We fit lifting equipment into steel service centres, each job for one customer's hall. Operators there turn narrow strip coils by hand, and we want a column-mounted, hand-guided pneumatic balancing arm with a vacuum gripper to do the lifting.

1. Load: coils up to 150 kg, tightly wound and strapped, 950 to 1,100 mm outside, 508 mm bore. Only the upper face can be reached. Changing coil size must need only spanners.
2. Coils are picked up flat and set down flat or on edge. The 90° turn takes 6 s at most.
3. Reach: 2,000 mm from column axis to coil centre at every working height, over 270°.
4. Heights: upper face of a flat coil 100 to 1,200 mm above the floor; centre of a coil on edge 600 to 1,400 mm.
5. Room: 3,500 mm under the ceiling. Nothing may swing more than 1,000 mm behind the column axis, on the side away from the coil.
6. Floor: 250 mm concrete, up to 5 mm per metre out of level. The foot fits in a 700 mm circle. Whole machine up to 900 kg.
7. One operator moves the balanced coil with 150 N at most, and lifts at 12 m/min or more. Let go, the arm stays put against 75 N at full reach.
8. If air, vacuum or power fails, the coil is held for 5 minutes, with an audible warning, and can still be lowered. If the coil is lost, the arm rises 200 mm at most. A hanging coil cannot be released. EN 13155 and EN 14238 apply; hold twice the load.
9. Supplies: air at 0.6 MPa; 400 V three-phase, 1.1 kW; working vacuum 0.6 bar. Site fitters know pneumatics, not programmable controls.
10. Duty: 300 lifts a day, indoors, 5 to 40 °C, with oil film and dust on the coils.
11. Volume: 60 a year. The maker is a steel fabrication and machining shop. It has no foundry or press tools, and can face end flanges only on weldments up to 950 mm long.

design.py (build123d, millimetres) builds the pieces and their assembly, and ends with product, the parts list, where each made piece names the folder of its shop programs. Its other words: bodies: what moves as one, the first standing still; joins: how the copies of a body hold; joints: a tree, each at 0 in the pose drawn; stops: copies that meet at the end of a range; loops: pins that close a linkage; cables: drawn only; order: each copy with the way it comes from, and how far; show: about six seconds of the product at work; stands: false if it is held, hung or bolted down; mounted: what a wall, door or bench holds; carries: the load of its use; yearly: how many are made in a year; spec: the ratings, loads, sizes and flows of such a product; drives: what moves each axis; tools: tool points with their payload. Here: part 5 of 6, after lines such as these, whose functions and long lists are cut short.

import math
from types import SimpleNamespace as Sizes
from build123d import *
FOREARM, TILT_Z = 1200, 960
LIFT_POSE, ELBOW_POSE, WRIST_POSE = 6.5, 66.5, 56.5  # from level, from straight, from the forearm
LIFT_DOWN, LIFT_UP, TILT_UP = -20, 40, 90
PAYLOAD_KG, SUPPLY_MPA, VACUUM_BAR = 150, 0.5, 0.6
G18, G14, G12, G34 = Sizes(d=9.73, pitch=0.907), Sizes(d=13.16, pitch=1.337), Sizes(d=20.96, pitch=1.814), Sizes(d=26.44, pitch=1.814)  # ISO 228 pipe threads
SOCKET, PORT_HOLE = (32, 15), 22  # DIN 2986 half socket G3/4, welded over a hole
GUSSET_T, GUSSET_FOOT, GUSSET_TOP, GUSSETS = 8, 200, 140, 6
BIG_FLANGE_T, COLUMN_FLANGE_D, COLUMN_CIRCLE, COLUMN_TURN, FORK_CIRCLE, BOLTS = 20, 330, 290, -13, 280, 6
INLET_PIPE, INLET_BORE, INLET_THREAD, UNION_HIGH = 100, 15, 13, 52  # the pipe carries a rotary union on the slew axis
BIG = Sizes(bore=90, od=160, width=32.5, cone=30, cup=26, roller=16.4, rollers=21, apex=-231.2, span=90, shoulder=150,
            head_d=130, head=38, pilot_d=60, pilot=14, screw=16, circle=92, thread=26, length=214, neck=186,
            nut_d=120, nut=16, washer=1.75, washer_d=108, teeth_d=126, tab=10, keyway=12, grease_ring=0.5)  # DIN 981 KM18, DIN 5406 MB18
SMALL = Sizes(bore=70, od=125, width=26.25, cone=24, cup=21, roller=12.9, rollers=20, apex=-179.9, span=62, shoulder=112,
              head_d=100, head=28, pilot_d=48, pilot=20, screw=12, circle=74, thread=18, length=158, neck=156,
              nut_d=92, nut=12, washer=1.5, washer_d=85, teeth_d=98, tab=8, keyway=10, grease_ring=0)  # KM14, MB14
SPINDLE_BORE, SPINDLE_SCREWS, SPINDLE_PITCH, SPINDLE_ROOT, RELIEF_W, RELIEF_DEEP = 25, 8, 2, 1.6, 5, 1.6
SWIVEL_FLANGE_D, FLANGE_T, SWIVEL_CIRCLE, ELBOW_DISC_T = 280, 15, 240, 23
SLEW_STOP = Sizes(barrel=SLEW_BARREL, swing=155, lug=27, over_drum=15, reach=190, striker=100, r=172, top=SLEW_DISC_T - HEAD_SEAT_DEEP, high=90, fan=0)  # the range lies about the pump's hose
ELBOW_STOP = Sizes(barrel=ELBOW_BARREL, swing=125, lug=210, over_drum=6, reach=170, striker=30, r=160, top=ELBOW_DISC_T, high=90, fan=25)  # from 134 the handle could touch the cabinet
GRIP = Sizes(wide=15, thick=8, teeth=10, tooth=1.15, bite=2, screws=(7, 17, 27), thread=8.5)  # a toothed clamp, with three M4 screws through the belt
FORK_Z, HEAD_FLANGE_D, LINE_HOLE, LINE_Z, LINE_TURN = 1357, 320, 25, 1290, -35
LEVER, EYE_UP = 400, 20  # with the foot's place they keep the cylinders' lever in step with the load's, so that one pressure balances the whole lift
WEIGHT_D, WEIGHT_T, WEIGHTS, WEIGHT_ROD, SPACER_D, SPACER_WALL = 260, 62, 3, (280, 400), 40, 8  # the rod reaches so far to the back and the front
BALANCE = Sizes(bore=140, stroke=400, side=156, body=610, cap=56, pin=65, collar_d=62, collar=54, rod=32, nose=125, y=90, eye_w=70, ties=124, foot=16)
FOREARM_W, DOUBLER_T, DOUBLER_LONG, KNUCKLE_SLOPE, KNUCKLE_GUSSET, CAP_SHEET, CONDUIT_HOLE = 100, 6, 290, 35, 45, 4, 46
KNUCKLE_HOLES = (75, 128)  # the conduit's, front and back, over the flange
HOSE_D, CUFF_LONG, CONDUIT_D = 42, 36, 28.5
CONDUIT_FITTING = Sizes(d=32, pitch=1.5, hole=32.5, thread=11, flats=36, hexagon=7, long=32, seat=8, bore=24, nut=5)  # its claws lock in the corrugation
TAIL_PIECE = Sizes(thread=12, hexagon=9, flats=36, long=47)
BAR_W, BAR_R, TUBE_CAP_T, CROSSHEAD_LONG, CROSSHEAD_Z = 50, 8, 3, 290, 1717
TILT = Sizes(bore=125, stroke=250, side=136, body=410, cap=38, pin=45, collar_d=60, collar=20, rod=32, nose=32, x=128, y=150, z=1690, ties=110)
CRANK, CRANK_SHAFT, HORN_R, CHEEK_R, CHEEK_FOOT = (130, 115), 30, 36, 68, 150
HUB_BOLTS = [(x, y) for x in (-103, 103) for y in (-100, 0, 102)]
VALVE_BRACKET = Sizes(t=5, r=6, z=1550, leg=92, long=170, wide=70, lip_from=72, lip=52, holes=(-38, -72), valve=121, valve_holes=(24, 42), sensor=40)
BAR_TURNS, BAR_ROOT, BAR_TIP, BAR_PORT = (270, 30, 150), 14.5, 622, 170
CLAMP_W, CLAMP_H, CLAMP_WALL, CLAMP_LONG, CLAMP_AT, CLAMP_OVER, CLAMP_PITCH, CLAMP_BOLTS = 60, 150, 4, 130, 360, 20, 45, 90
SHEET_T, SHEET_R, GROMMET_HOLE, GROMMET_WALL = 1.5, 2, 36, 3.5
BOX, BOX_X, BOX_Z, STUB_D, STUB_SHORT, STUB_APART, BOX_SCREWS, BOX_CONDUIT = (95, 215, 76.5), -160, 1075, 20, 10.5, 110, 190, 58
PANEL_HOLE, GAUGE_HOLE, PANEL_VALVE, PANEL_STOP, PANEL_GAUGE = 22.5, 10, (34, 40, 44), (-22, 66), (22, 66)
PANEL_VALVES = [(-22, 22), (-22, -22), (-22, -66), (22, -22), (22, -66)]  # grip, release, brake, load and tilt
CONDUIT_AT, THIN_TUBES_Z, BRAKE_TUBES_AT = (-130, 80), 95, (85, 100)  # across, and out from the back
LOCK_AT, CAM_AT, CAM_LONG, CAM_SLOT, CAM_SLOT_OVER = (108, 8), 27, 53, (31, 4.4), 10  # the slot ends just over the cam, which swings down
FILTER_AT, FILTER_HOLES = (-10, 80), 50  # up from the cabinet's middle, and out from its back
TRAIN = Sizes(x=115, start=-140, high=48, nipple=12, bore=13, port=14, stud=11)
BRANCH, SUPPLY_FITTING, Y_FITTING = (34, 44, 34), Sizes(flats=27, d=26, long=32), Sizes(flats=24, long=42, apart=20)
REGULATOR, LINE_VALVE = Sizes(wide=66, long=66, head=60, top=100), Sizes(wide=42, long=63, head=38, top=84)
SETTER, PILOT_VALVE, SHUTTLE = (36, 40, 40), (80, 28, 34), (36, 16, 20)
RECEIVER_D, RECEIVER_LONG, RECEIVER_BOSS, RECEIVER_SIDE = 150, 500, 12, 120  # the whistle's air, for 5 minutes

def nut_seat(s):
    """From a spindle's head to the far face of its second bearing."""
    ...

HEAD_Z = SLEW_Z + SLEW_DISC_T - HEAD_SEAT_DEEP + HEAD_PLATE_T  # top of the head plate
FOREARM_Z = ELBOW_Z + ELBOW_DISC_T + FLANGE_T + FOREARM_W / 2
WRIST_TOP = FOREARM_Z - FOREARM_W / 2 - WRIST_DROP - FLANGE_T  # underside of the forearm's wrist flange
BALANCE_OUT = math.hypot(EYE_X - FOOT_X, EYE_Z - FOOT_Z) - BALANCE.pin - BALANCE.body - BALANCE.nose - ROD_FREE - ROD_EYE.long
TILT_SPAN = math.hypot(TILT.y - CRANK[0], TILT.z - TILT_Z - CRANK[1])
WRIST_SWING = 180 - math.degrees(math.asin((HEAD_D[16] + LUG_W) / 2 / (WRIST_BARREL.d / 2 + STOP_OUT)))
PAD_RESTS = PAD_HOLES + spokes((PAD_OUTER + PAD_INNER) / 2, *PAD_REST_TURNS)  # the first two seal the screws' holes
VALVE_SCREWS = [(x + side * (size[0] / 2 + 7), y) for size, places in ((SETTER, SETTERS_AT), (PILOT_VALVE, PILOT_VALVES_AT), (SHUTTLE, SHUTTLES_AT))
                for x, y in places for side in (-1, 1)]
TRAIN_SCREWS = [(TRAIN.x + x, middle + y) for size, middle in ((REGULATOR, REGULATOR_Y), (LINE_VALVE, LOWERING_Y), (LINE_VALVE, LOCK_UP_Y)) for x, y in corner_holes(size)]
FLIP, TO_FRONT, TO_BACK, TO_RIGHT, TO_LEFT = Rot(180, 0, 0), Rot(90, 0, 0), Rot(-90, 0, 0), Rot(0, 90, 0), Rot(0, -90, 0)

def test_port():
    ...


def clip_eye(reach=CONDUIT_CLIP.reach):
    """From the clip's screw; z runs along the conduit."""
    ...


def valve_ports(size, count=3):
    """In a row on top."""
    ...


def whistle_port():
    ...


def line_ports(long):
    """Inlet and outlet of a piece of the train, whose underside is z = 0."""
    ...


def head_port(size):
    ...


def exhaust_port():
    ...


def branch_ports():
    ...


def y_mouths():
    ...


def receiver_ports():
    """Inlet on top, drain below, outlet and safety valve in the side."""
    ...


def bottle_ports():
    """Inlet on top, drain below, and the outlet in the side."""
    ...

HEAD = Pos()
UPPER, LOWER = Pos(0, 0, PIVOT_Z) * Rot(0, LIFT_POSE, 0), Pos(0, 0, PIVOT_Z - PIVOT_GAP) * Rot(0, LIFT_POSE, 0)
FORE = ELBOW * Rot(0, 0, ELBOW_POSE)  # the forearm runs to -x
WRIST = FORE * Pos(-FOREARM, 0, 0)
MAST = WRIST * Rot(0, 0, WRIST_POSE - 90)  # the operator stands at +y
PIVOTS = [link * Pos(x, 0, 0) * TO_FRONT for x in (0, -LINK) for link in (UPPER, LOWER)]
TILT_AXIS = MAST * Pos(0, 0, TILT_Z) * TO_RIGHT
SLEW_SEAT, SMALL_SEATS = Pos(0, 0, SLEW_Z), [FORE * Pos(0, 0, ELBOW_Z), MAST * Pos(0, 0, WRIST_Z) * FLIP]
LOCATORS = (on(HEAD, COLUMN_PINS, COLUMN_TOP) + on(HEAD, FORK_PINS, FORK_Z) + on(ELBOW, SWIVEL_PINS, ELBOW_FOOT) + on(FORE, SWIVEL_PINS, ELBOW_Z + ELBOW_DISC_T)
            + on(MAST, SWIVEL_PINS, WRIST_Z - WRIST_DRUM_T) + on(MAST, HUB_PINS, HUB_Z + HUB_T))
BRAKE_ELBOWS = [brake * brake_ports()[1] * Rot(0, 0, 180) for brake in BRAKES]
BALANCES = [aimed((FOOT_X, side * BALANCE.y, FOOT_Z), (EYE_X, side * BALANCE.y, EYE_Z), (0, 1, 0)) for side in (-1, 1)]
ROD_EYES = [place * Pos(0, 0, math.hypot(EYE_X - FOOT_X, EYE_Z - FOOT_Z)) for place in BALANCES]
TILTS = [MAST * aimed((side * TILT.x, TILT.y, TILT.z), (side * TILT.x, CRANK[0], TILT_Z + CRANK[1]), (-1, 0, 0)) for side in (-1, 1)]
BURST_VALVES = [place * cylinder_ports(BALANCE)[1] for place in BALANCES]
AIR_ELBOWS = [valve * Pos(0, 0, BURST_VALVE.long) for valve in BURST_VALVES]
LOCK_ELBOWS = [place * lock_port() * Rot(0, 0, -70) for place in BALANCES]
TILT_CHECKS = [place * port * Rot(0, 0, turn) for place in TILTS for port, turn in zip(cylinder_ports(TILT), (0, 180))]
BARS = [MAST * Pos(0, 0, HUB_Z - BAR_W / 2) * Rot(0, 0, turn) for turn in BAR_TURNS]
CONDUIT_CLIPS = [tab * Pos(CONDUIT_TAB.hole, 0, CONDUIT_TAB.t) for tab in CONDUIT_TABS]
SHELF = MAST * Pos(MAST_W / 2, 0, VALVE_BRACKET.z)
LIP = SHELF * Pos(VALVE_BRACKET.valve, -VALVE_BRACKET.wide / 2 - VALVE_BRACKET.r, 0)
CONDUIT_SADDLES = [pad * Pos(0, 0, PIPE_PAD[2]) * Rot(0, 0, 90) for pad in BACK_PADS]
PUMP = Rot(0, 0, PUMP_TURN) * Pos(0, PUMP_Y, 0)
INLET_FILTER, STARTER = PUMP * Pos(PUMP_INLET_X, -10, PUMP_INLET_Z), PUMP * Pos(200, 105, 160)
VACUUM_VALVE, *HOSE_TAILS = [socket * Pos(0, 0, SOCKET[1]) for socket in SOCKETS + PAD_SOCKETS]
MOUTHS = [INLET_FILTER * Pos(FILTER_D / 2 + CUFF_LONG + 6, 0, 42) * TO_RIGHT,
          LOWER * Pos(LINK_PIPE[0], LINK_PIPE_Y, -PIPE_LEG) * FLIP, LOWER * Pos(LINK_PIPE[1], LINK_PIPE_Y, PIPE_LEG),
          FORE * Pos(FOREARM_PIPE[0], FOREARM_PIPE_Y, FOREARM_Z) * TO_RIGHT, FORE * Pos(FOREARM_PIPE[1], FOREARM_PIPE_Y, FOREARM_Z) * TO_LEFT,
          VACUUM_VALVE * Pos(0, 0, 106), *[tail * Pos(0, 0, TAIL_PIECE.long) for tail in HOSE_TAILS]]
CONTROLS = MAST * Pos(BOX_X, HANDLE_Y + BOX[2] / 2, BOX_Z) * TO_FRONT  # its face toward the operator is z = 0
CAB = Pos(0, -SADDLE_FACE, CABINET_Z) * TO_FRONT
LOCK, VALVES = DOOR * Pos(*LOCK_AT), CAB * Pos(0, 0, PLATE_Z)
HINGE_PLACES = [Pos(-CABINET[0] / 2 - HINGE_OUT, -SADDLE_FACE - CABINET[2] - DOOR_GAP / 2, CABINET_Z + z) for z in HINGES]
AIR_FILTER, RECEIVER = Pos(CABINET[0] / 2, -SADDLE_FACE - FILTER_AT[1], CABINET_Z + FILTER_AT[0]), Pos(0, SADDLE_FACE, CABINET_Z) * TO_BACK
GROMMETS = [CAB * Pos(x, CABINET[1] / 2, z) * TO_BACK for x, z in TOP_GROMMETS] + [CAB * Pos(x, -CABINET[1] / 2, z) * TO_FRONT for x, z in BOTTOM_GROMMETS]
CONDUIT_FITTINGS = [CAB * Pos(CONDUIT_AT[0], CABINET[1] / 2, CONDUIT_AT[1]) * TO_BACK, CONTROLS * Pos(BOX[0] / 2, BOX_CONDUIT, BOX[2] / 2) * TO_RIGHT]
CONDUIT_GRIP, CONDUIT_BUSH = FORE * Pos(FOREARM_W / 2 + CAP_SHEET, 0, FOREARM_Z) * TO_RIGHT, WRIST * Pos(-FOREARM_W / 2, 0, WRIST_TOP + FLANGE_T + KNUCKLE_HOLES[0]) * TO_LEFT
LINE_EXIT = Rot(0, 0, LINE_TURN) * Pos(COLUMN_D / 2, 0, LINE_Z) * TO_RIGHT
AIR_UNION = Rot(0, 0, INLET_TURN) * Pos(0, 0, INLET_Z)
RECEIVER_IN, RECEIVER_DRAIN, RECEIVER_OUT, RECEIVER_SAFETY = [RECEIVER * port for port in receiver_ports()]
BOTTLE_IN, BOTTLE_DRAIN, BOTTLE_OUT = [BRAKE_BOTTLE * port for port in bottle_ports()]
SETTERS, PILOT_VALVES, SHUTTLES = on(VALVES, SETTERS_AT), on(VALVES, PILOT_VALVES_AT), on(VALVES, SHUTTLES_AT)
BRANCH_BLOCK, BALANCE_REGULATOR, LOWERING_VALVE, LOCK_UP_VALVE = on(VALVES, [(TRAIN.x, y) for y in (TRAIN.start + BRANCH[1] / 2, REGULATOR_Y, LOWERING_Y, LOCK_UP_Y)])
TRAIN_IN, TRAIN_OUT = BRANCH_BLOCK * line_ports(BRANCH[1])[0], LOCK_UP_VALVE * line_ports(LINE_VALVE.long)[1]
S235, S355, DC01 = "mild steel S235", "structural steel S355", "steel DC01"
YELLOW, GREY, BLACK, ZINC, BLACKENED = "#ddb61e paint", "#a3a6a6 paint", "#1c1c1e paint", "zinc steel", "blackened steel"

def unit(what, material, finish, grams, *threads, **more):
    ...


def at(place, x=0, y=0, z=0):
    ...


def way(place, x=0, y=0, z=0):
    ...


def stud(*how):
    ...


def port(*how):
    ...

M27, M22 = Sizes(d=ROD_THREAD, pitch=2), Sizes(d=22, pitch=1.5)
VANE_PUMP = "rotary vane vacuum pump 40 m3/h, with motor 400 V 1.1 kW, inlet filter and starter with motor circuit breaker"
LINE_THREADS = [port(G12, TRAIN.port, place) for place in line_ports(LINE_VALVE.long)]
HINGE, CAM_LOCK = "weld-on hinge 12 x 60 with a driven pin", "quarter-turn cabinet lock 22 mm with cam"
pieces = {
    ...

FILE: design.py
    "Saddle clip": unit("pipe saddle clip 33.7 mm", "steel", YELLOW, 42),
    "Grommet": unit("rubber grommet 36 x 29 for 1.5 mm sheet", "rubber", "black rubber", 5),
    "Supply grommet": unit("rubber grommet 25 x 18 for a 6 mm wall", "rubber", "black rubber", 4),
    "Conduit bush": unit("rubber grommet 46 x 39 for a 4 mm wall", "rubber", "black rubber", 9),
    "Conduit grip": unit("slit rubber grommet 46 with a rib for 28.5 mm corrugated conduit, for a 4 mm wall", "rubber", "black rubber", 12),
    "Conduit fitting": unit("straight fitting M32 x 1.5 with locking claws for 28.5 mm corrugated conduit", "PA6", "black plastic", 20, stud(CONDUIT_FITTING, CONDUIT_FITTING.thread)),
    "Conduit nut": unit("lock nut M32 x 1.5", "PA6", "black plastic", 4, port(CONDUIT_FITTING, CONDUIT_FITTING.nut, FLIP)),
    "Conduit saddle": unit("rubber-lined saddle clip 28 x 15 with two ears", "steel", "black rubber", 30),
    "Conduit clip": unit("rubber-lined P-clip 28 x 15, DIN 3016", "steel", "black rubber", 22),
    "Vacuum valve": unit("3/2 vacuum valve G3/4 with two air pilots, detented", "aluminium", "aluminium", 620, stud(G34, TAIL_PIECE.thread)),
    "Vacuum sensing valve": unit("pneumatic vacuum switch, on at -50 kPa and off at -30 kPa", "aluminium", "aluminium", 380, port(8, 18, FLIP)),
    "Tilt valve": unit("air-piloted 5/3 valve G1/4, exhaust centre", "aluminium", "aluminium", 560,
                       *[port(5, 10, Pos(0, 0, z - 8) * TO_FRONT) for z in VALVE_BRACKET.valve_holes]),
    "Balance regulator": unit("air-piloted precision regulator G1/2, high relief", "aluminium", "aluminium", 720,
                              *[port(G12, TRAIN.port, place) for place in (*line_ports(REGULATOR.long), exhaust_port())]),
    "Setting regulator": unit("precision regulator G1/8, 0 to 8 bar, with gauge", "aluminium", "aluminium", 190),
    "Brake regulator": unit("poppet regulator G1/8 without bleed, 0 to 8 bar, with gauge", "aluminium", "aluminium", 160),
    "Vent valve": unit("needle valve G1/8 with gauge, lockable", "aluminium", "aluminium", 150),
    "Lowering valve": unit("air-piloted 2/2 valve G1/2, normally shut, with a 3.5 mm bypass", "aluminium", "aluminium", 400, *LINE_THREADS),
    "Lock-up valve": unit("lock-up valve G1/2, shuts under 4.5 bar at its pilot", "aluminium", "aluminium", 420, *LINE_THREADS),
    "Load memory valve": unit("5/2 valve G1/8 with two air pilots, detented", "aluminium", "aluminium", 160),
    "Load selector valve": unit("3/2 selector valve G1/8 with two air pilots, detented", "aluminium", "aluminium", 160),
    "Set-down valve": unit("3/2 pneumatic pressure switch G1/8, open under its setting, 1 to 6 bar", "aluminium", "aluminium", 150),
    **{name: unit("3/2 pneumatic pressure switch G1/8, open over its setting, 1 to 6 bar", "aluminium", "aluminium", 150) for name in ("Take-up valve", "Alarm valve", "Rod lock valve")},
    "Shuttle valve": unit("shuttle valve (OR), 4 mm tube, 10 bar", "aluminium", "aluminium", 35),
    "Parking valve": unit("two-pressure valve (AND), 4 mm tube, 10 bar", "aluminium", "aluminium", 35),
    "Supply valve": unit("miniature 3/2 pneumatic pressure switch, also for vacuum, open over its setting, 1 to 6 bar", "aluminium", "aluminium", 45),
    "Warning valve": unit("pneumatic vacuum switch G1/8, open when the vacuum is weaker than -45 kPa", "aluminium", "aluminium", 150, port(G18, 8, whistle_port())),
    "Whistle": unit("air whistle G1/8, 90 dB, 8 l/min at 6 bar", "brass", "brass", 25, stud(G18, 6)),
    "Brake valve": unit("air-piloted 3/2 valve G1/8, normally open", "aluminium", "aluminium", 150),
    "Air filter": unit("filter regulator G1/2, 5 micron, with gauge, lock-out valve and bracket", "aluminium", "dark grey paint", 720,
                       *[port(5, 8, Pos(0, 0, side * FILTER_HOLES / 2) * TO_LEFT) for side in (-1, 1)]),
    "Air receiver": unit("air receiver 7 l, 11 bar, with check valve", "steel", YELLOW, 6300, *[port(G14, RECEIVER_BOSS, place) for place in receiver_ports()]),
    "Brake bottle": unit("air reservoir 2 l, 11 bar, with check valve", "aluminium", YELLOW, 900, *[port(G14, RECEIVER_BOSS, place) for place in bottle_ports()]),
    "Drain cock": unit("mini ball valve G1/4", "brass", "nickel", 60, stud(G14, 9)),
    "Safety valve": unit("safety valve G1/4, 8 bar", "brass", "brass", 35, stud(G14, 9)),
    **{name: unit("22 mm push-button head with guard, spring return", "PA6", "black plastic", 25, stud(M22, 14)) for name in ("Grip button", "Release button")},
    "Brake selector": unit("22 mm selector head, two positions", "PA6", "black plastic", 25, stud(M22, 14)),
    **{name: unit("22 mm selector head, three positions, spring-centred", "PA6", "black plastic", 25, stud(M22, 14)) for name in ("Load selector", "Tilt selector")},
    "Emergency stop button": unit("22 mm latching mushroom head", "PA6", "#c0281e plastic", 40, stud(M22, 14)),
    "Panel valve": unit("3/2 panel valve for a 22 mm head, 4 mm tube", "PA6", "black plastic", 70, port(M22, 16, FLIP)),
    "Stop valve": unit("3/2 panel valve for a 22 mm head, 6 mm tube, normally open", "PA6", "black plastic", 70, port(M22, 16, FLIP)),
    "Load panel valve": unit("twin 3/2 panel valve for a 22 mm head, 4 mm tube", "PA6", "black plastic", 80, port(M22, 16, FLIP)),
    "Tilt panel valve": unit("5/3 panel valve for a 22 mm head, 4 mm tube, centre vented", "PA6", "black plastic", 80, port(M22, 16, FLIP)),
    "Vacuum gauge": unit("vacuum gauge 40 mm, back entry G1/8, -1 to 0 bar", "steel", BLACK, 65, stud(G18, 12)),
    "Hinge pin half": unit(HINGE, S235, YELLOW, 38),
    "Hinge eye half": unit(HINGE, S235, YELLOW, 38),
    "Hinge pin": unit(HINGE, "steel", ZINC, 13),
    "Lock housing": unit(CAM_LOCK, "zinc", "chrome", 110, stud(M22, CAM_AT - 0.2, FLIP)),
    "Lock plug": unit(CAM_LOCK, "zinc", "chrome", 36, port(5, 12, Pos(0, 0, CAM_AT + 2.8))),
    "Lock nut": unit("lock nut M22 x 1.5", "steel", ZINC, 8, port(M22, 4, FLIP)),
    "Lock cam": unit("lock cam 53 mm", "steel", ZINC, 24),
    "Vacuum pump": unit(VANE_PUMP, "cast iron", BLACK, 29000),
    "Pump motor": unit(VANE_PUMP, "aluminium", BLACK, 14000),
    "Pump inlet filter": unit(VANE_PUMP, "steel", BLACK, 1330),
    "Pump filter clip": unit(VANE_PUMP, "steel", ZINC, 22),
    "Pump rating plate": unit(VANE_PUMP, "aluminium", "aluminium", 35),
    "Pump starter": unit(VANE_PUMP, "PC", "light grey plastic", 600),
}
for name, s in (("Slew spindle", BIG), ("Swivel spindle", SMALL)):
    pieces[name]["threads"] = [stud(Sizes(d=s.bore, pitch=SPINDLE_PITCH), s.length - nut_seat(s), Pos(0, 0, -s.length) * FLIP)]


# ================================================================ weldments and bodies
def copies(name, first=1, last=None, step=1):
    """copies("Saddle", 2) is Saddle-2, and copies("Saddle", 1, 4) all four."""
    return [f"{name}-{k}" for k in range(first, (last or first) + 1, step)]


def one(*names):
    return [f"{name}-1" for name in names]


def run(first, last, *names, step=1):
    return [copy for name in names for copy in copies(name, first, last, step)]


def seams(piece, *others):
    return [[other, piece, "weld"] for other in others]


def pairs(kind, these, those):
    return [[this, that, kind] for this, that in zip(these, those, strict=True)]


def doubled_boss(tube, k):
    """Boss k is welded to its two doublers, and they to the tube."""
    doublers = copies("Link doubler", 2 * k - 3, 2 * k - 2)
    return seams(tube, *doublers) + seams(f"Link boss-{k}", *doublers)


# MIG fillet welds; the cabinet's hinges, the control box, the sockets and the inserts are TIG welded. Mast, hub and pads are tested for leaks
WELDS = {
    "column": (seams("Column tube-1", *one("Base plate", "Column flange", "Inlet socket"), *run(1, GUSSETS, "Column gusset"))
               + seams("Base plate-1", *run(1, GUSSETS, "Column gusset")) + seams("Column flange-1", *run(1, GUSSETS, "Column gusset"))),
    "slew housing": seams("Slew barrel-1", "Slew flange-1", "Slew drum-1", "Slew lug-1"),
    "head": (seams("Head tube-1", *one("Head plate", "Head ring", "Head flange", "Shelf rib"), *run(1, 4, "Saddle"))
             + seams("Shelf rib-1", *one("Head plate", "Foot boss"), *run(1, 2, "Shelf gusset")) + seams("Head plate-1", "Slew striker-1", *run(1, 2, "Shelf gusset"))),
    "fork": seams("Fork flange-1", "Fork back-1", *run(1, 2, "Fork cheek")) + seams("Fork back-1", *run(1, 2, "Fork cheek")),
    "upper link": (seams("Upper link tube-1", *run(1, 2, "Tail plate")) + doubled_boss("Upper link tube-1", 3)
                   + [seam for plate in run(1, 2, "Tail plate") for seam in seams(plate, *one("Link boss", "Eye boss", "Weight spacer"))]),
    "lower link": doubled_boss("Lower link tube-1", 2) + doubled_boss("Lower link tube-1", 4) + seams("Lower link tube-1", *run(1, 2, "Pipe pad"), *run(5, 7, "Pipe pad")),
    "elbow bracket": seams("Elbow flange-1", "Elbow web-1", *run(1, 2, "Elbow cheek")) + seams("Elbow web-1", *run(1, 2, "Elbow cheek")),
    "elbow housing": seams("Elbow barrel-1", "Swivel flange-1", "Elbow drum-1", "Elbow lug-1"),
    "forearm": (seams("Forearm tube-1", *one("Forearm flange", "Forearm cap", "Knuckle tube"), *run(1, 2, "Forearm doubler", "Knuckle gusset", "Thread insert"), *run(3, 4, "Pipe pad"))
                + seams("Forearm flange-1", "Elbow striker-1", *run(1, 2, "Forearm doubler")) + seams("Knuckle tube-1", "Knuckle flange-1", "Knuckle cap-1", *run(1, 2, "Knuckle gusset"))),
    "wrist housing": seams("Wrist barrel-1", "Swivel flange-2", "Stop lug-1", "Brake arm-1") + seams("Brake arm-1", "Brake plate-1"),
    "mast": (seams("Mast tube-1", *one("Mast flange", "Tilt boss", "Crosshead", "Stop insert"), *run(1, 2, "Half socket", "Crosshead gusset"), *run(3, 4, "Thread insert"))
             + seams("Crosshead-1", "Conduit tab-1", *run(1, 2, "Cylinder lug", "Tube cap", "Crosshead gusset"))),
    "clevis": (seams("Clevis plate-1", "Clevis stiffener-1", *run(1, 2, "Tilt cheek")) + seams("Clevis stiffener-1", *run(3, 4, "Tube cap"))),
    "hub": ([seam for k, bar in enumerate(("Bar-1", "Bar-2", "Feed bar-1")) for seam in seams(bar, *one("Hub plate", "Hub floor"), f"Tube cap-{5 + k}", f"Half socket-{4 + k}")]
            + seams("Feed bar-1", "Bar-1", "Bar-2", "Half socket-3") + seams("Bar-1", "Bar-2", "Stop pad-1")),
    "handle": (seams("Handle beam-1", *one("Handle back plate", "Handle loop"), "Conduit tab-2")
               + [seam for stub in run(1, 2, "Box stub") for seam in seams(stub, *one("Handle loop", "Control box"))]),
    **{f"clamp {k}": seams(f"Clamp sleeve-{k}", *run(3 * k - 2, 3 * k, "Weld nut")) for k in (1, 2, 3)},
    **{f"pad {k}": seams(f"Pad plate-{k}", f"Pad socket-{k}") for k in (1, 2, 3)},
    "cabinet": seams("Cabinet-1", *run(1, 2, "Hinge pin half")),
    "door": seams("Cabinet door-1", *run(1, 2, "Hinge eye half")),
}


def weldment(*names):
    return sorted({copy for name in names for seam in WELDS[name] for copy in seam[:2]})


def pivot_fittings(k):
    """All that stays with the cheeks at pivot k. The needle cages roll at half speed"""
    return [f"Pivot pin-{k}", *run(2 * k - 1, 2 * k, "Needle bearing cage", "Pivot cap", "Cap screw, thread lock")]


def band_screws(clamp):
    return run(len(GRIP.screws) * (clamp - 1) + 1, len(GRIP.screws) * clamp, "Band screw, thread lock")


def brake(k, belt):
    return [belt, *run(k, k, "Brake cylinder", "Brake piston rod", "Band stud, thread lock", "Band nut", "Band block", "Brake air elbow", "Brake silencer"),
            *run(2 * k - 1, 2 * k, "Band clamp"), *run(4 * k - 3, 4 * k, "Brake screw, thread lock"), *band_screws(2 * k - 1), *band_screws(2 * k)]


def pad_rests(k):
    return run(len(PAD_RESTS) * (k - 1) + 1, len(PAD_RESTS) * k, "Pad rest")


def tilt_barrel_parts(k):
    return [*run(k, k, "Tilt cylinder", "Tilt cylinder rear cap", "Tilt cylinder front cap"), *run(4 * k - 3, 4 * k, "Tilt cylinder tie rod")]


SMALL_VALVES = [*one("Brake regulator", "Vent valve", "Brake valve", "Load memory valve", "Alarm valve", "Warning valve", "Rod lock valve", "Set-down valve", "Take-up valve",
                     "Load selector valve", "Parking valve", "Supply valve"), *run(1, 2, "Setting regulator"), *run(1, 4, "Shuttle valve")]
TRAIN_UP, TRAIN_DOWN = ["Line nipple-1", "Lowering valve-1", "Line nipple-2", *one("Lock-up valve", "Y fitting")], one("Branch block", "Supply fitting")  # from the regulator
PANEL_FRONT = one("Grip button", "Release button", "Brake selector", "Load selector", "Tilt selector", "Emergency stop button", "Vacuum gauge")
PANEL_BACK = [*run(1, 3, "Panel valve"), *one("Load panel valve", "Tilt panel valve", "Stop valve", "Gauge nut"), *run(1, 2, "Box standoff")]
LEVELLING = "Levelling screw, thread lock"
bodies = {
    "column": weldment("column", "slew housing"),  # and all that isn't listed; the pump stands loose on the floor beside it
    "head": [*weldment("head", "fork", "cabinet"), *pivot_fittings(1), *pivot_fittings(2), *brake(1, "Slew brake belt-1"), *SMALL_VALVES, *TRAIN_UP, *TRAIN_DOWN, "Silencer-3",
             *one("Slew spindle", "Grease ring", "Slew tab washer", "Slew shaft nut", "Slew disc", "Foot pin", "Set screw, thread lock", "Brake bracket",
                  "Mounting plate", "Whistle", "Air filter", "Air receiver", "Brake bottle", "Safety valve", "Supply grommet", "Balance regulator", "Conduit fitting", "Conduit nut"),
             *run(1, 2, "Slew bearing inner ring", "Stop buffer", "End washer", "End screw, thread lock", "Bracket screw, thread lock", "Air filter screw", "Hinge pin", "Drain cock"),
             *run(1, 4, "Mounting spacer", "Cabinet screw", "Grommet", "Receiver screw, thread lock"), *run(1, BOLTS, "Head screw", "Head nut", "Fork screw", "Fork nut"),
             *run(2, 3, "Locating pin"), *run(1, SPINDLE_SCREWS, "Slew spindle washer", "Slew spindle screw, thread lock"),
             *run(1, len(VALVE_SCREWS), "Valve screw"), *run(1, len(TRAIN_SCREWS), "Train screw")],
    "upper link": [*weldment("upper link"), *one("Weight rod", "Keeper washer", "Eye pin"), *run(1, 2 * WEIGHTS, "Counterweight"),
                   *run(1, 2, "Weight washer", "Weight nut", "Keeper nut", "Rod eye ball", "Needle bearing cup", "Thrust washer"), *run(5, 6, "Needle bearing cup", "Thrust washer"),
                   *run(3, 4, "End washer", "End screw, thread lock")],
    "lower link": [*weldment("lower link"), "Link pipe-1", *run(3, 4, "Needle bearing cup", "Thrust washer"), *run(7, 8, "Needle bearing cup", "Thrust washer"),
                   *run(1, 2, "Saddle clip"), *run(1, 4, "Clip screw, thread lock"), *run(2, 3, "Hose cuff", "Hose clip"),
                   *run(1, 3, "Conduit saddle"), *run(9, 14, "Clip screw, thread lock")],
    "elbow bracket": [*weldment("elbow bracket", "elbow housing"), *pivot_fittings(3), *pivot_fittings(4), "Swivel seal-1", "Grease nipple-2",
                      *run(1, 2, "Swivel bearing outer ring"), *run(4, 5, "Locating pin"), *run(1, BOLTS, "Elbow screw", "Elbow nut")],
    "forearm": [*weldment("forearm", "wrist housing"), *brake(2, "Elbow brake belt-1"), *brake(3, "Wrist brake belt-1"), "Brake bracket-2", "Swivel seal-2", "Grease nipple-3",
                *one("Swivel spindle", "Swivel tab washer", "Swivel shaft nut", "Elbow disc", "Wrist spacer", "Forearm pipe", "Conduit grip", "Conduit bush"),
                *run(1, 2, "Swivel bearing inner ring", "Wrist locating pin"), *run(6, 7, "Locating pin"),
                *run(3, 4, "Stop buffer", "Swivel bearing outer ring", "Bracket screw, thread lock", "Saddle clip"),
                *run(4, 5, "Hose cuff", "Hose clip"), *run(5, 8, "Clip screw, thread lock"), *run(1, BOLTS, "Forearm screw", "Wrist screw"),
                *run(1, SPINDLE_SCREWS, "Elbow spindle washer", "Elbow spindle screw, thread lock"), *run(1, 11, LEVELLING)],
    "mast": [*weldment("mast", "handle"), *run(2, 2, "Swivel spindle", "Swivel tab washer", "Swivel shaft nut", "Conduit fitting", "Conduit nut"), *run(2, 3, "Set screw, thread lock"),
             *one("Wrist drum", "Stop screw, thread lock", "Tilt stop screw", "Tilt stop nut", "Check valve", "Vacuum valve", "Valve bracket", "Vacuum sensing valve",
                  "Sensing valve screw, thread lock", "Tilt valve", "Handle front plate", "Box lid"), *PANEL_FRONT, *PANEL_BACK,
             *run(1, 2, "Tilt bush", "Lug pin", "Valve bracket screw, thread lock", "Tilt valve screw", "Conduit clip", "Conduit clip screw, thread lock"),
             *run(3, 4, "Swivel bearing inner ring"), *run(1, 4, "Handle screw", "Box screw"), *run(5, 8, "End washer", "End screw, thread lock"), *run(6, 7, "Hose cuff", "Hose clip"),
             *run(8, 9, "Locating pin"), *run(1, BOLTS, "Mast screw", "Mast nut"), *run(1, SPINDLE_SCREWS, "Wrist spindle screw"), *run(12, 17, LEVELLING)],
    "gripper": [*weldment("clevis", "hub"), *one("Tilt pin", "Crank shaft"), *run(9, 10, "Pivot cap", "Cap screw, thread lock", "End washer", "End screw, thread lock"),
                *run(1, len(HUB_BOLTS), "Hub screw"), *run(10, 11, "Locating pin"), *run(18, 19, LEVELLING), *run(4, 5, "Set screw, thread lock"), *run(1, 4, "Hose tail"),
                *run(8, 11, "Hose cuff", "Hose clip")],
    **{f"pad {k}": [*weldment(f"clamp {k}", f"pad {k}"), f"Pad seal-{k}", *pad_rests(k), *run(2 * k - 1, 2 * k, "Pad screw, thread lock", "Cross bolt", "Cross bolt nut", "Cross spacer"),
                    *run(3 * k - 2, 3 * k, "Clamp screw"), f"Pad screen-{k}", f"Hose tail-{4 + k}", *run(11 + k, 11 + k, "Hose cuff", "Hose clip")] for k in (1, 2, 3)},
    **{f"balance barrel {k}": [*run(k, k, "Balance cylinder", "Balance cylinder foot", "Burst valve", "Air elbow", "Rod lock elbow", "Silencer"), *run(4 * k - 3, 4 * k, "Foot screw")] for k in (1, 2)},
    **{f"balance rod {k}": run(k, k, "Balance piston rod", "Rod nut", "Rod eye") for k in (1, 2)},
    **{f"tilt barrel {k}": [*tilt_barrel_parts(k), *run(2 * k - 1, 2 * k, "Tilt check valve")] for k in (1, 2)},
    **{f"tilt rod {k}": [*run(k, k, "Tilt piston rod", "Rod fork"), f"Rod nut-{2 + k}"] for k in (1, 2)},
    "door": [*weldment("door"), *one("Name plate", "Lock housing", "Lock nut"), *run(1, 4, "Name plate rivet")],
    "lock": one("Lock plug", "Lock cam", "Lock screw"),
}

SPIGOTS = [*one("Pump inlet filter", "Link pipe", "Link pipe", "Forearm pipe", "Forearm pipe", "Vacuum valve", "Check valve"), *run(1, 7, "Hose tail")]
joins = [
    *[seam for name in WELDS for seam in WELDS[name]],
    *pairs("press", [*run(1, 2, "Slew bearing outer ring"), "Slew seal-1"], 3 * ["Slew barrel-1"]),
    *pairs("press", [*run(1, 4, "Swivel bearing outer ring"), *run(1, 2, "Swivel seal")], [f"{name} barrel-1" for name in ("Elbow", "Elbow", "Wrist", "Wrist", "Elbow", "Wrist")]),
    *pairs("press", [*run(1, 2, "Slew bearing inner ring"), *run(1, 4, "Swivel bearing inner ring")], 2 * ["Slew spindle-1"] + 2 * ["Swivel spindle-1"] + 2 * ["Swivel spindle-2"]),
    *pairs("press", run(1, 8, "Needle bearing cup"), sorted(2 * run(1, 4, "Link boss"))),
    *pairs("glue", run(1, 8, "Thrust washer"), sorted(2 * run(1, 4, "Link boss"))),
    *pairs("press", run(1, 2, "Tilt bush"), 2 * ["Tilt boss-1"]),
    *pairs("press", [*run(1, len(LOCATORS), "Locating pin"), *run(1, 2, "Wrist locating pin")],
           ["Column flange-1", *[copy for copy in one("Head flange", "Elbow flange", "Elbow disc", "Mast flange", "Hub plate", "Wrist spacer") for pin in range(2)]]),
    *pairs("press", run(1, 2, "Hinge pin"), run(1, 2, "Hinge pin half")),
    *pairs("stake", run(1, 4, "Name plate rivet"), 4 * ["Cabinet door-1"]),
    *[[rest, f"Pad plate-{k}", "glue"] for k in (1, 2, 3) for rest in pad_rests(k)],
    *pairs("glue", run(1, 3, "Pad seal"), run(1, 3, "Pad plate")),
    *pairs("press", run(1, len(MOUTHS), "Hose cuff"), SPIGOTS),
    *pairs("clamp", run(1, len(MOUTHS), "Hose clip"), run(1, len(MOUTHS), "Hose cuff")),
    *pairs("clamp", run(1, 4, "Saddle clip"), one("Link pipe", "Link pipe", "Forearm pipe", "Forearm pipe")),
    *pairs("snap", run(1, 4, "Grommet"), 4 * ["Cabinet-1"]),
    *pairs("snap", one("Supply grommet", "Conduit grip", "Conduit bush"), one("Head tube", "Forearm cap", "Knuckle tube")),
]

# ================================================================ joints
ABOVE, BELOW, FRONT, BACK, LEFT, RIGHT = [0, 0, 1], [0, 0, -1], [0, -1, 0], [0, 1, 0], [-1, 0, 0], [1, 0, 0]
MAST_LEFT, MAST_RIGHT, MAST_FRONT, MAST_BACK = way(MAST, x=-1), way(MAST, x=1), way(MAST, y=-1), way(MAST, y=1)
LIFT_RANGE = [LIFT_DOWN - LIFT_POSE, LIFT_UP - LIFT_POSE]
SLEW_RANGE = [SLEW_STOP.lug - SLEW_STOP.striker + 180 + side * SLEW_STOP.swing for side in (-1, 1)]
ELBOW_RANGE = [side * ELBOW_STOP.swing - ELBOW_POSE for side in (-1, 1)]
WRIST_RANGE = [round(side * WRIST_SWING - WRIST_POSE, 1) for side in (-1, 1)]
PAD_RANGE = [round(BAR_PORT + SOCKET[0] / 2 + CLAMP_LONG / 2 - CLAMP_AT), BAR_TIP + TUBE_CAP_T + CLAMP_LONG // 2 - CLAMP_AT + 5]


def hinge(name, on, moves, place, axis, **more):
    return {"name": name, "type": "hinge", "on": on, "moves": moves, "at": at(place), "axis": axis, **more}


def slide(name, on, moves, place, axis, travel, **more):
    return {"name": name, "type": "slide", "on": on, "moves": moves, "at": at(place), "axis": axis, "range": travel, **more}


# The operator turns slew, elbow and wrist by hand; the band brakes hold them when parked (220, 170 and 250 N m), which "hand" doesn't say
joints = [
    hinge("slew", "column", "head", SLEW_SEAT, ABOVE, range=SLEW_RANGE, holds_by="hand"),
    hinge("lift", "head", "upper link", UPPER, BACK, range=LIFT_RANGE),
    hinge("lower pivot", "head", "lower link", LOWER, BACK),
    hinge("elbow pivot", "upper link", "elbow bracket", PIVOTS[2], BACK),
    hinge("elbow", "elbow bracket", "forearm", SMALL_SEATS[0], ABOVE, range=ELBOW_RANGE, holds_by="hand", after={"wrist": -WRIST_POSE}),
    hinge("wrist", "forearm", "mast", SMALL_SEATS[1], ABOVE, range=WRIST_RANGE, holds_by="hand"),
    hinge("tilt", "mast", "gripper", TILT_AXIS, MAST_LEFT, range=[0, TILT_UP]),
    *[hinge(f"balance foot {k}", "head", f"balance barrel {k}", place, BACK) for k, place in enumerate(BALANCES, 1)],
    *[slide(f"balance stroke {k}", f"balance barrel {k}", f"balance rod {k}", place * Pos(0, 0, BALANCE.pin + BALANCE.body), way(place, z=1),
            [round(-BALANCE_OUT, 1), round(BALANCE.stroke - BALANCE_OUT, 1)]) for k, place in enumerate(BALANCES, 1)],
    *[hinge(f"tilt lug {k}", "mast", f"tilt barrel {k}", place, MAST_LEFT) for k, place in enumerate(TILTS, 1)],
    *[slide(f"tilt stroke {k}", f"tilt barrel {k}", f"tilt rod {k}", place * Pos(0, 0, TILT.pin + TILT.body), way(place, z=1), [0, TILT.stroke])
      for k, place in enumerate(TILTS, 1)],
    *[slide(f"pad {k}", "gripper", f"pad {k}", bar * Pos(CLAMP_AT, 0, 0), way(bar, x=1), PAD_RANGE, comes_out=True, holds_by=[f"Clamp screw-{3 * k - 1}", name])
      for k, (bar, name) in enumerate(zip(BARS, ("Bar-1", "Bar-2", "Feed bar-1")), 1)],
    hinge("door", "head", "door", HINGE_PLACES[0], BELOW, range=[0, 180], holds_by="hand", after={"lock": 90}),
    hinge("lock", "door", "lock", LOCK, BACK, range=[0, 90], holds_by=one("Lock plug", "Lock housing")),
]
# The balance cylinders' end cushions stop the lift both ways. The rod forks are set so that the pads lie level with the tilt pistons home
stops = [
    *[{"joint": "slew", "at": end, "between": [buffer, "Slew lug-1"]} for end, buffer in zip(SLEW_RANGE, run(1, 2, "Stop buffer"))],
    *[{"joint": "elbow", "at": end, "between": [buffer, "Elbow lug-1"]} for end, buffer in zip(ELBOW_RANGE, run(3, 4, "Stop buffer"))],
    *[{"joint": "wrist", "at": end, "between": one("Stop screw, thread lock", "Stop lug")} for end in WRIST_RANGE],
    {"joint": "tilt", "at": 0, "between": one("Tilt piston rod", "Tilt cylinder rear cap")},
    {"joint": "tilt", "at": TILT_UP, "between": one("Stop pad", "Tilt stop screw")},
]
loops = [
    {"between": ["lower link", "elbow bracket"], "at": at(PIVOTS[3]), "axis": BACK},
    *[{"between": [f"balance rod {k}", "upper link"], "at": at(place), "axis": BACK} for k, place in enumerate(ROD_EYES, 1)],
    *[{"between": [f"tilt rod {k}", "gripper"], "at": at(place, z=TILT_SPAN), "axis": MAST_LEFT} for k, place in enumerate(TILTS, 1)],
]


def pull(cylinder):
    """Newtons from both cylinders of a pair, on the rod's side, at the working pressure."""
    return 2 * SUPPLY_MPA * math.pi / 4 * (cylinder.bore ** 2 - cylinder.rod ** 2)


LIFT_TORQUE, TILT_TORQUE = round(pull(BALANCE) * LEVER / 1000, -1), round(pull(TILT) * min(CRANK) / 1000, -1)
# Rated at 0.5 MPa, peak at the supply's 0.6. The rod locks hold the lift against rising (15 kN, where the cylinders pull 5 kN too much without their load), and the air
# that lock-up and burst valves shut in holds it against sinking. Check valves in the ports hold the tilt: "brake" is the nearest word
drives = [
    {"joint": "lift", "by": one("Balance cylinder", "Balance piston rod"), "rated": LIFT_TORQUE, "peak": round(1.2 * LIFT_TORQUE), "speed": 11, "brake": True},
    {"joint": "tilt", "by": one("Tilt cylinder", "Tilt piston rod"), "rated": TILT_TORQUE, "peak": round(1.2 * TILT_TORQUE), "speed": 18, "brake": True},
]

# ================================================================ hoses and cables
def via(body, frame, *points):
    return [(body, at(frame, *point), None) for point in points]


def out_of(body, place):
    return [(body, at(place), way(place, z=1))]


def into(body, place):
    return [(body, at(place), way(place, z=-1))]


def hose(d, *legs, finish="black rubber"):
    """A point without a fitting takes its heading from its neighbours."""
    points, through = [point for leg in legs for point in leg], []
    for k, (body, here, heading) in enumerate(points):
        if heading is None:
            steps = [(Vector(b[1]) - Vector(a[1])).normalized() for a, b in zip(points[max(k - 1, 0):k + 1], points[max(k, 1):k + 2])]
            heading = [round(c, 3) for c in sum(steps, Vector()).normalized()]
        through.append([body, here, heading])
    return {"d": d, "finish": finish, "through": through}


def tube_mouth(elbow, tube):
    return elbow * Pos(2.2 * tube, 0, 2 * tube) * TO_RIGHT


def along(body, place, *heights):
    """Straight along the place's z, from the first height to the last."""
    return [(body, at(place, z=z), way(place, z=heights[-1] - heights[0])) for z in heights]


def ports_of(places, size, count=3):
    return [[place * port for port in valve_ports(size, count)] for place in places]


def arch(body, d, start, end, most=60):
    """A tube from one port to another on the same panel, at most so far over the higher one."""
    up, span = Vector(way(start, z=1)), end.position - start.position
    crown = start.position + span / 2 + up * (abs(span.dot(up)) / 2 + min(span.length / 2, most))
    return hose(d, out_of(body, start), via(body, HEAD, tuple(crown)), into(body, end), finish=BLUE)


def jumpers(d, *pairs):
    return [arch("head", d, start, end) for start, end in pairs]


def to_conduit(d, *ports):
    """From valves' ports over the other valves into the conduit."""
    tubes = []
    for port in ports:
        x, y, z = (CAB.inverse() * port).position
        crown = ((x + CONDUIT_AT[0]) / 2, (y + 150) / 2, 96 + math.hypot(x - CONDUIT_AT[0], y - 150) / 9)
        past_regulator = [(x - 55, y + 10, 118)] if x > TRAIN.x else []
        tubes.append(hose(d, out_of("head", port), via("head", CAB, *past_regulator, crown), along("head", CONDUIT_FITTINGS[0], -20, CONDUIT_FITTING.seat), finish=BLUE))
    return tubes


def to_train(start, valve, size):
    return hose(SIGNAL_D if size is LINE_VALVE else PILOT_D, out_of("head", start), into("head", valve * head_port(size)), finish=BLUE)

def to_cylinder(d, start, k, across, out, end, *points):
    """A thin tube from the cabinet to balance cylinder k."""
    x, y, z = (CAB.inverse() * start).position
    return hose(d, out_of("head", start), via("head", CAB, ((x + TRAIN.x) / 2, (y + 170) / 2 - 15, 108)), along("head", GROMMETS[0] * Pos(across, out, 0), -8, 8),
                via("head", HEAD, *points), into(f"balance barrel {k}", end))


def panel_port(place, up):
    return CONTROLS * Pos(place[0], place[1] + up, SHEET_T + PANEL_VALVE[2])


def panel_line(d, place, up):
    """From the conduit's end, behind the valves, to one of their ports."""
    x, y = place[0], place[1] + up
    points = [(0, (BOX_CONDUIT + y) / 2, 69)] if y > 40 else [(8, 44, 54), (x, y + 24, 68)] if y < 0 else [(0, 44, 66)]
    return hose(d, along("mast", CONDUIT_FITTINGS[1], CONDUIT_FITTING.seat, -2), via("mast", CONTROLS, *points), into("mast", panel_port(place, up)), finish=BLUE)


SUPPLY_D, AIR_D, BRAKE_LINE_D, PILOT_D, SIGNAL_D, MAINS_D = 16, 12, 14, 6, 4, 11  # the brake lines and the tilt valve's line are tubes in a sleeve
BLUE = "blue plastic"
BRANCH_PORTS = [BRANCH_BLOCK * port for port in branch_ports()]
EMPTY_PORTS, LOADED_PORTS, BRAKING_PORTS, VENT_PORTS = ports_of(SETTERS, SETTER)
# Port 0 is the pilot, and 4 the second one
BRAKE_PORTS, MEMORY_PORTS, ALARM_PORTS, WARNING_PORTS, ROD_LOCK_PORTS, SET_DOWN_PORTS, TAKE_UP_PORTS, SELECTOR_PORTS = ports_of(PILOT_VALVES, PILOT_VALVE, 5)
# The outlet is in the middle, but the supply valve has pilot, inlet and outlet in a row
FREE_PORTS, WIDE_PORTS, OPEN_PORTS, SENSE_PORTS, PARKING_PORTS, SUPPLY_PORTS = ports_of(SHUTTLES, SHUTTLE)
TILT_VALVE_PORTS = [LIP * Pos(x, 46, z) * TO_BACK for z in (30, 52) for x in (-24, 4)]
GRIP_AT, RELEASE_AT, BRAKE_AT, LOAD_AT, TILT_AT = PANEL_VALVES
ELBOW_TAP = (-1235, 245, 1590)  # where the elbow brake's line leaves the conduit
MAST_TAPS = [(-30, 192, 1550), (-42, 245, 1390), (-45, 345, 1240)]  # where tubes leave the conduit for the mast's valves

# Supplies: there is no electronic controller, and no axis has a motor or an encoder.
#   Mains, 400 V three-phase, 2.6 A: 4 x 1.5 mm2 cord with earth, starter with isolator and motor circuit breaker, a like cord, 1.1 kW pump motor and its earth terminal.
#   Air, 0.6 MPa, 16 mm hose: column inlet, rotary union, hollow spindle, filter regulator with lock-out valve, branch block, balance regulator, lowering valve,
#     lock-up valve, two 12 mm tubes, a burst valve in each balance cylinder's port.
#     The branch block has a line each for the tilt valve (8 mm), the stop valve, the supply valve and the two setting regulators (6 mm).
#     These, empty (0.24 MPa) and loaded (0.4 MPa), pilot the balance regulator through the load selector valve, which stays where it was put.
#   Stored air, each behind its own check valve: the 2 l bottle, with drain cock, feeds the brake regulator (0.5 MPa), the brake valve and three
#     brake cylinders, and nothing on it bleeds. The 7 l receiver, with safety valve and drain cock, feeds only the whistle, for over 5 minutes if the supply is gone.
#   Signals, 4 mm tube; RUN has 6 mm:
#     RUN, from the stop valve: feeds the vacuum sensing valve, the load memory valve, the grip button and the brake, tilt and "empty" levers. The stop button or a failing
#       supply vents it and all that it feeds: the cylinders are shut in, rod locks and brakes go on, the release is dead, and vacuum and memory stay as they are.
#     HELD, from the vacuum sensing valve: it alone feeds the "loaded" side of the load lever, which springs back to its middle.
#     LOADED or EMPTY, from the load memory valve: they put the load selector valve over. Only the load lever changes them; a loss of vacuum doesn't.
#     SENSE, the higher of the cylinders' pressures, from the test ports behind the burst valves: pilots the set-down, take-up and alarm valves.
#       The vent valve shows it, and lets the cylinders down for service, also with the burst valves shut.
#     DOWN = EMPTY and SENSE under 0.26 MPa, from the set-down valve: a hanging or sinking load doesn't allow it. It alone feeds the release button.
#     UP = LOADED and SENSE over 0.38 MPa, from the take-up valve: the load's weight is really on the arm.
#     WIDE = UP or DOWN: opens the lowering valve, and the arm floats both ways, at 15 m/min under 100 N. Out of balance all air passes its 3.5 mm bypass:
#       a load that hangs at "empty" sinks at 10 m/min, and a light plate at "loaded" rises at 15 m/min.
#     OPEN = HELD or EMPTY: opens the lock-up valve through the parking valve, which also needs the brake lever's signal. When the vacuum fades under a load, the lift is shut in at -30 kPa, where the pads still hold 6.9 kN;
#       the operator lowers the load with "empty".
#     FREE = HELD or DOWN: the rod lock valve (4.5 bar) frees the rod locks, with air from the brake lever. They stop the arm 0.15 m after a sudden loss of its load, and hold it still after any other.
#     Grip and release: the two pilots of the vacuum valve. Released, it vents the pads and shuts the mast, which keeps its vacuum for the next pick.
#     Brake: its signal shuts the brake valve, which frees the swivels, and lets the lift float; without it all are parked. Tilt: either pilot of the tilt valve; each of its 12 mm tubes opens the check valve of the other port.
#   Vacuum, -60 kPa, 32 mm hose: pump, link pipe, forearm pipe, check valve, mast, vacuum valve, hub, three screens and pads; sensing valve and gauge on the pads' side.
#     Receiver, alarm valve (open while SENSE is over 0.26 MPa), warning valve, whistle: the warning valve watches the pump's side of the check valve, so the whistle blows
#     as soon as pump or hose fails under a load, while mast and pads still hold, whatever the supply, the stop button and the load lever do.
#     When the supply falls under 4.5 bar, the supply valve vents the warning valve's pilot, and the whistle blows too.
#   The conduit takes two 8 mm, two 6 mm and six 4 mm tubes from the cabinet behind the lower link and through the forearm, and two 6 mm and ten 4 mm from the mast to the handle.
#   It is held by a fitting at each end, three clips on the link, a grip in the forearm's cap and two clips on the mast, so that no pull reaches its tubes.
cables = [
    hose(HOSE_D, out_of("column", MOUTHS[0]), via("column", HEAD, (450, -365, 350), (535, -355, 430), (528, -350, 555), (432, -345, 655)),
         via("head", HEAD, (57, -345, 789), (-143, -335, 893), (-261, -280, 1027), (-312, -185, 1180)), into("lower link", MOUTHS[1])),
    hose(HOSE_D, out_of("lower link", MOUTHS[2]), via("lower link", HEAD, (-1050, -72, 1850)), via("elbow bracket", HEAD, (-955, -85, 1965), (-866, -100, 2098)),
         via("forearm", HEAD, (-858, -115, 2238), (-940, -130, 2343), (-1065, -140, 2372), (-1206, -150, 2335), (-1320, -190, 2275)), into("forearm", MOUTHS[3])),
    hose(HOSE_D, out_of("forearm", MOUTHS[4]), via("forearm", FORE, (-1202, -76, 2250), (-1360, -62, 2224), (-1477, -42, 2165)),
         via("mast", MAST, (-263, -222, 2058), (-250, -266, 1940), (-198, -305, 1821), (-122, -315, 1735), (-42, -262, 1700)), into("mast", MOUTHS[6])),
    hose(HOSE_D, out_of("mast", MOUTHS[5]), via("mast", MAST, (10, 320, 1145), (45, 480, 1070)), via("gripper", MAST, (60, 555, 915), (50, 520, 765), (12, 400, 715), (-45, 268, 750)),
         into("gripper", MOUTHS[7])),  # long enough for the whole tilt
    hose(HOSE_D, out_of("gripper", MOUTHS[10]), via("gripper", MAST, (-300, -110, 758)), via("pad 1", MAST, (-365, -195, 811), (-340, -262, 867), (-268, -300, 875), (-190, -318, 820)),
         into("pad 1", MOUTHS[11])),
    hose(HOSE_D, out_of("gripper", MOUTHS[8]), via("gripper", MAST, (189, -168, 750), (294, -140, 750)), via("pad 2", MAST, (390, -80, 790), (415, -5, 850), (380, 40, 830)),
         into("pad 2", MOUTHS[12])),
    hose(HOSE_D, out_of("gripper", MOUTHS[9]), via("gripper", MAST, (50, 235, 830)), via("pad 3", MAST, (-70, 260, 925), (-170, 290, 915), (-228, 300, 830)), into("pad 3", MOUTHS[13])),

    hose(CONDUIT_D, along("head", CONDUIT_FITTINGS[0], CONDUIT_FITTING.seat, CONDUIT_FITTING.long),
         via("head", HEAD, (-182, -188, 1216), (-240, -156, 1172), (-264, -92, 1128), (-270, -28, 1195)),
         via("lower link", LOWER, (-205, 55, -130)), *[along("lower link", clip * clip_eye(0), -7, 7) for clip in CONDUIT_SADDLES], via("lower link", LOWER, (-1105, 68, -50)),
         via("elbow bracket", HEAD, (-1145, 100, 1490), (-1200, 185, 1465), ELBOW_TAP, (-1265, 250, 1900)),
         via("forearm", FORE, (220, 0, FOREARM_Z - 70)), into("forearm", CONDUIT_GRIP * Pos(0, 0, 10)), via("forearm", FORE, (-100, 0, FOREARM_Z), (200 - FOREARM, 0, FOREARM_Z + 10)),
         via("forearm", WRIST, (FOREARM_W / 2 - 2, 0, WRIST_TOP + FLANGE_T + KNUCKLE_HOLES[1]), (2 - FOREARM_W / 2, 0, WRIST_TOP + FLANGE_T + KNUCKLE_HOLES[0]), (-150, 21, 2135), (-220, 81, 2081)),
         via("mast", MAST, (-323, 19, 2011), (-364, 118, 1935), (-330, 215, 1868), (-235, 252, 1845), (-128, 232, 1836)), along("mast", CONDUIT_CLIPS[0] * clip_eye(), -7, 7),
         via("mast", MAST, *MAST_TAPS), along("mast", CONDUIT_CLIPS[1] * clip_eye(), -7, 7), along("mast", CONDUIT_FITTINGS[1], CONDUIT_FITTING.long, CONDUIT_FITTING.seat)),

    hose(SUPPLY_D, out_of("column", AIR_UNION * Pos(0, 0, UNION_HIGH)), out_of("column", SLEW_SEAT * Pos(0, 0, -BIG.length)), out_of("head", Pos(0, 0, HEAD_Z)),
         out_of("head", Pos(0, 0, LINE_Z - 110)), out_of("head", LINE_EXIT),
         via("head", HEAD, (152, -115, 1225), (205, -175, 1100)), into("head", AIR_FILTER * Pos(66, 0, 57))),
    hose(SUPPLY_D, out_of("head", AIR_FILTER * Pos(66, 0, -117) * FLIP), out_of("head", AIR_FILTER * Pos(66, 0, -225) * FLIP), via("head", HEAD, (170, -180, 622)),
         into("head", GROMMETS[3] * Pos(0, 0, 22)), into("head", TRAIN_IN * Pos(0, 0, SUPPLY_FITTING.long))),
    *[hose(AIR_D, out_of("head", TRAIN_OUT * mouth), along("head", GROMMETS[1] * Pos(13 * k - 19.5, 0, 0), -6, 6), via("head", HEAD, *points),
           into(f"balance barrel {k}", tube_mouth(AIR_ELBOWS[k - 1], AIR_D)))
      for k, mouth, points in zip((1, 2), y_mouths(), ([(120, -145, 1225), (170, -105, 1285), (235, -90, 1268)], [(128, -110, 1240), (150, -10, 1300), (230, 75, 1275)]))],
    to_cylinder(SIGNAL_D, SENSE_PORTS[0], 1, -5, -5, BURST_VALVES[0] * test_port(), (150, -185, 1235), (250, -140, 1255)),
    to_cylinder(SIGNAL_D, SENSE_PORTS[2], 2, -5, 5, BURST_VALVES[1] * test_port(), (150, -135, 1240), (235, 5, 1262)),
    to_cylinder(PILOT_D, ROD_LOCK_PORTS[2], 1, 5, -5, tube_mouth(LOCK_ELBOWS[0], PILOT_D), (165, -210, 1205), (262, -185, 1175)),
    to_cylinder(PILOT_D, ROD_LOCK_PORTS[3], 2, 5, 5, tube_mouth(LOCK_ELBOWS[1], PILOT_D), (160, -150, 1200), (240, -20, 1160)),
    hose(8, out_of("head", AIR_FILTER * Pos(66, 20, 32) * TO_BACK), via("head", HEAD, (218, -60, 1010), (195, -5, 1140), (170, 45, 1172)), into("head", BOTTLE_IN)),
    hose(8, out_of("head", BOTTLE_IN), via("head", HEAD, (125, 112, 1200), (35, 185, 1240)), into("head", RECEIVER_IN)),
    hose(PILOT_D, out_of("head", RECEIVER_OUT), via("head", HEAD, (160, 190, 775), (215, 90, 680), (160, -50, 610), (95, -150, 615)),
         along("head", GROMMETS[2] * Pos(7, -4, 0), 8, -8), via("head", CAB, (40, -120, 125), (-70, -20, 118)), into("head", ALARM_PORTS[1])),
    hose(PILOT_D, out_of("head", BOTTLE_OUT), via("head", HEAD, (150, -50, 735), (130, -110, 640), (100, -190, 645)),
         along("head", GROMMETS[2] * Pos(6, 6, 0), 8, -8), via("head", CAB, (60, -150, 112)), into("head", BRAKING_PORTS[0])),
    *jumpers(PILOT_D, (BRANCH_PORTS[1], LOADED_PORTS[0]), (LOADED_PORTS[1], EMPTY_PORTS[0]), (EMPTY_PORTS[2], SELECTOR_PORTS[1]), (LOADED_PORTS[2], SELECTOR_PORTS[3]),
             (BRANCH_PORTS[0], SUPPLY_PORTS[0]), (BRAKING_PORTS[2], BRAKE_PORTS[1])),
    *to_conduit(8, BRANCH_PORTS[2], BRAKE_PORTS[2]), *to_conduit(PILOT_D, BRANCH_PORTS[3], MEMORY_PORTS[2]),  # tilt supply and brakes; the stop valve's feed and RUN
    *to_conduit(SIGNAL_D, OPEN_PORTS[0], MEMORY_PORTS[0], MEMORY_PORTS[4], SET_DOWN_PORTS[2], BRAKE_PORTS[0], SUPPLY_PORTS[1]),  # HELD, empty, loaded, DOWN, brake, vacuum
    *jumpers(SIGNAL_D, (OPEN_PORTS[0], FREE_PORTS[0]),  # HELD
             *[(MEMORY_PORTS[1], port) for port in (SELECTOR_PORTS[0], SET_DOWN_PORTS[1], OPEN_PORTS[2])],  # EMPTY
             *[(MEMORY_PORTS[3], port) for port in (SELECTOR_PORTS[4], TAKE_UP_PORTS[1])],  # LOADED
             *[(SENSE_PORTS[1], port) for port in (VENT_PORTS[0], SET_DOWN_PORTS[0], TAKE_UP_PORTS[0], ALARM_PORTS[0])],
             *[(SET_DOWN_PORTS[3], port) for port in (FREE_PORTS[2], WIDE_PORTS[2])], (TAKE_UP_PORTS[3], WIDE_PORTS[0]), (FREE_PORTS[1], ROD_LOCK_PORTS[0]),
             (ALARM_PORTS[3], WARNING_PORTS[1]), (SUPPLY_PORTS[2], WARNING_PORTS[0]),
             (BRAKE_PORTS[0], ROD_LOCK_PORTS[1]), (BRAKE_PORTS[0], PARKING_PORTS[0]), (OPEN_PORTS[1], PARKING_PORTS[2])),  # the brake lever parks the lift too
    to_train(SELECTOR_PORTS[2], BALANCE_REGULATOR, REGULATOR), to_train(WIDE_PORTS[1], LOWERING_VALVE, LINE_VALVE), to_train(PARKING_PORTS[1], LOCK_UP_VALVE, LINE_VALVE),
    hose(BRAKE_LINE_D, out_of("head", BRAKE_PORTS[3]), via("head", CAB, (-45, 20, 130), (40, -85, 135)), along("head", GROMMETS[2] * Pos(-5, 0, 0), -10, 10),
         via("head", HEAD, (110, -220, 515), (118, -195, 350), (165, -115, 258)), into("head", tube_mouth(BRAKE_ELBOWS[0], 8))),
    hose(BRAKE_LINE_D, via("elbow bracket", HEAD, ELBOW_TAP, (-1370, 295, 1645), (-1495, 210, 1700), (-1515, 40, 1760), (-1490, -115, 1885)),
         into("forearm", tube_mouth(BRAKE_ELBOWS[1], 8))),  # long enough for the elbow's whole swing
    hose(BRAKE_LINE_D, via("forearm", WRIST, (-150, 21, 2135), (-193, 115, 2075), (-103, 195, 2040), (60, 215, 2000), (190, 60, 1978), (192, -65, 1972)),
         into("forearm", tube_mouth(BRAKE_ELBOWS[2], 8))),

    hose(BRAKE_LINE_D, via("mast", MAST, MAST_TAPS[1], (-15, 150, 1305), (60, 58, 1318), (120, 52, 1360), (155, 52, 1450), (178, 55, 1545)),
         into("mast", LIP * Pos(30, 46, 40) * TO_BACK)),
    *[hose(AIR_D, out_of("mast", place), via("mast", MAST, (70, 44 + 14 * (k % 2), 1580 + 22 * (k // 2)), (20 + 13 * k - 13, 130, 1560 - 30 * (k % 2)),
                                             (side * 55, 275, 1490 - 90 * (k % 2))), into(f"tilt barrel {1 + k // 2}", tube_mouth(TILT_CHECKS[k], AIR_D)))
      for k, (place, side) in enumerate(zip(TILT_VALVE_PORTS, (-1, -1, 1, 1)))],
    *[hose(SIGNAL_D, out_of(body, valve * Pos(0, 12, 38) * TO_BACK), via(body, valve, (30, 36, 36)), via(body, other, (44, -34, 26)), into(body, other * Pos(16, -9.6, 24) * TO_FRONT))
      for body, pair in (("tilt barrel 1", TILT_CHECKS[:2]), ("tilt barrel 2", TILT_CHECKS[2:])) for valve, other in (pair, pair[::-1])],
    *[hose(SIGNAL_D, via("mast", MAST, MAST_TAPS[2], *points), into("mast", VACUUM_VALVE * Pos(*port) * TO_LEFT))  # release, gauge and grip
      for points, port in (([(-56, 230, 1206), (-52, 118, 1206)], (-20, -44, 38)), ([(-66, 240, 1180), (-58, 128, 1162)], (-24, 0, 56)), ([(-52, 230, 1155), (-50, 120, 1122)], (-20, 44, 38)))],
    hose(PILOT_D, out_of("mast", VACUUM_VALVE * Pos(24, 0, 50) * TO_RIGHT), via("mast", MAST, (48, 118, 1230), (42, 110, 1480), (70, 68, 1600)),
         into("mast", SHELF * Pos(VALVE_BRACKET.sensor, 26, 72) * TO_BACK)),
    *[hose(SIGNAL_D, out_of("mast", SHELF * Pos(VALVE_BRACKET.sensor + x, 0, 92)), via("mast", MAST, (58 + x, 58, 1665), (36 + x, 120, 1640), MAST_TAPS[0])) for x in (-4, 4)],
    hose(SIGNAL_D, out_of("mast", HOSE_TAILS[0] * Rot(0, 0, 30) * Pos(TAIL_PIECE.flats / 2, 0, TAIL_PIECE.hexagon / 2) * TO_RIGHT),
         via("mast", MAST, (40, -52, 1745), (47, -15, 1768), (47, 95, 1780), (35, 165, 1750), (20, 190, 1650), MAST_TAPS[0])),
    *[panel_line(PILOT_D, PANEL_STOP, up) for up in (12, 0)],
    *[panel_line(SIGNAL_D, place, up) for place, ports in ((GRIP_AT, [0]), (RELEASE_AT, [12, 0]), (BRAKE_AT, [0]), (LOAD_AT, [14, 5, -5]), (TILT_AT, [12, 0])) for up in ports],
    *[arch("mast", SIGNAL_D, panel_port(start, -14), panel_port(end, -14), 24) for start, end in ((PANEL_STOP, GRIP_AT), (GRIP_AT, LOAD_AT), (LOAD_AT, TILT_AT), (TILT_AT, BRAKE_AT))],
    hose(SIGNAL_D, along("mast", CONDUIT_FITTINGS[1], CONDUIT_FITTING.seat, -4), into("mast", CONTROLS * Pos(*PANEL_GAUGE, 12)), finish=BLUE),

    hose(MAINS_D, out_of("column", STARTER * Pos(-42, 30, 30) * TO_LEFT), via("column", PUMP, (-20, 135, 225), (-140, 115, 268)), into("column", PUMP * Pos(-170, 52, 276) * TO_BACK)),
    hose(MAINS_D, out_of("column", STARTER * Pos(0, 30, -63) * FLIP), via("column", PUMP, (245, 165, 25), (375, 260, 6), (400, 520, 6))),
]

# ================================================================ order of assembly
def first(*these):
    return {"put": list(these)}


def put(these, side, travel):
    return {"put": [these] if isinstance(these, str) else these, "from": side, "travel": travel}


def back(side):
    return [-c for c in side]


def each(these, places, travel):
    """One step a copy, each along its own place's z."""
    return [put(copy, way(place, z=1), travel) for copy, place in zip(these, places, strict=True)]


def in_turn(these, side, travel):
    """Round a flange, one after the other."""
    return [put(copy, side, travel) for copy in these]


def aside(these, frame, places, rise):
    """Under a flange or a lug: in from the rim, then along the axis."""
    return [{"put": [copy], "path": [[0, 0, rise], [80 * c for c in way(frame, x, y)]]} for copy, (x, y) in zip(these, places, strict=True)]


def both_sides(name, first_copy, last_copy, side, travel):
    """Odd copies from that side, even ones from the other."""
    return [put(copies(name, first_copy, last_copy, 2), side, travel), put(copies(name, first_copy + 1, last_copy, 2), back(side), travel)]


def group(name, steps, side=None, travel=None):
    """Built aside, then put on."""
    return [{"group": name, "steps": steps}, put("@" + name, side, travel) if side else first("@" + name)]
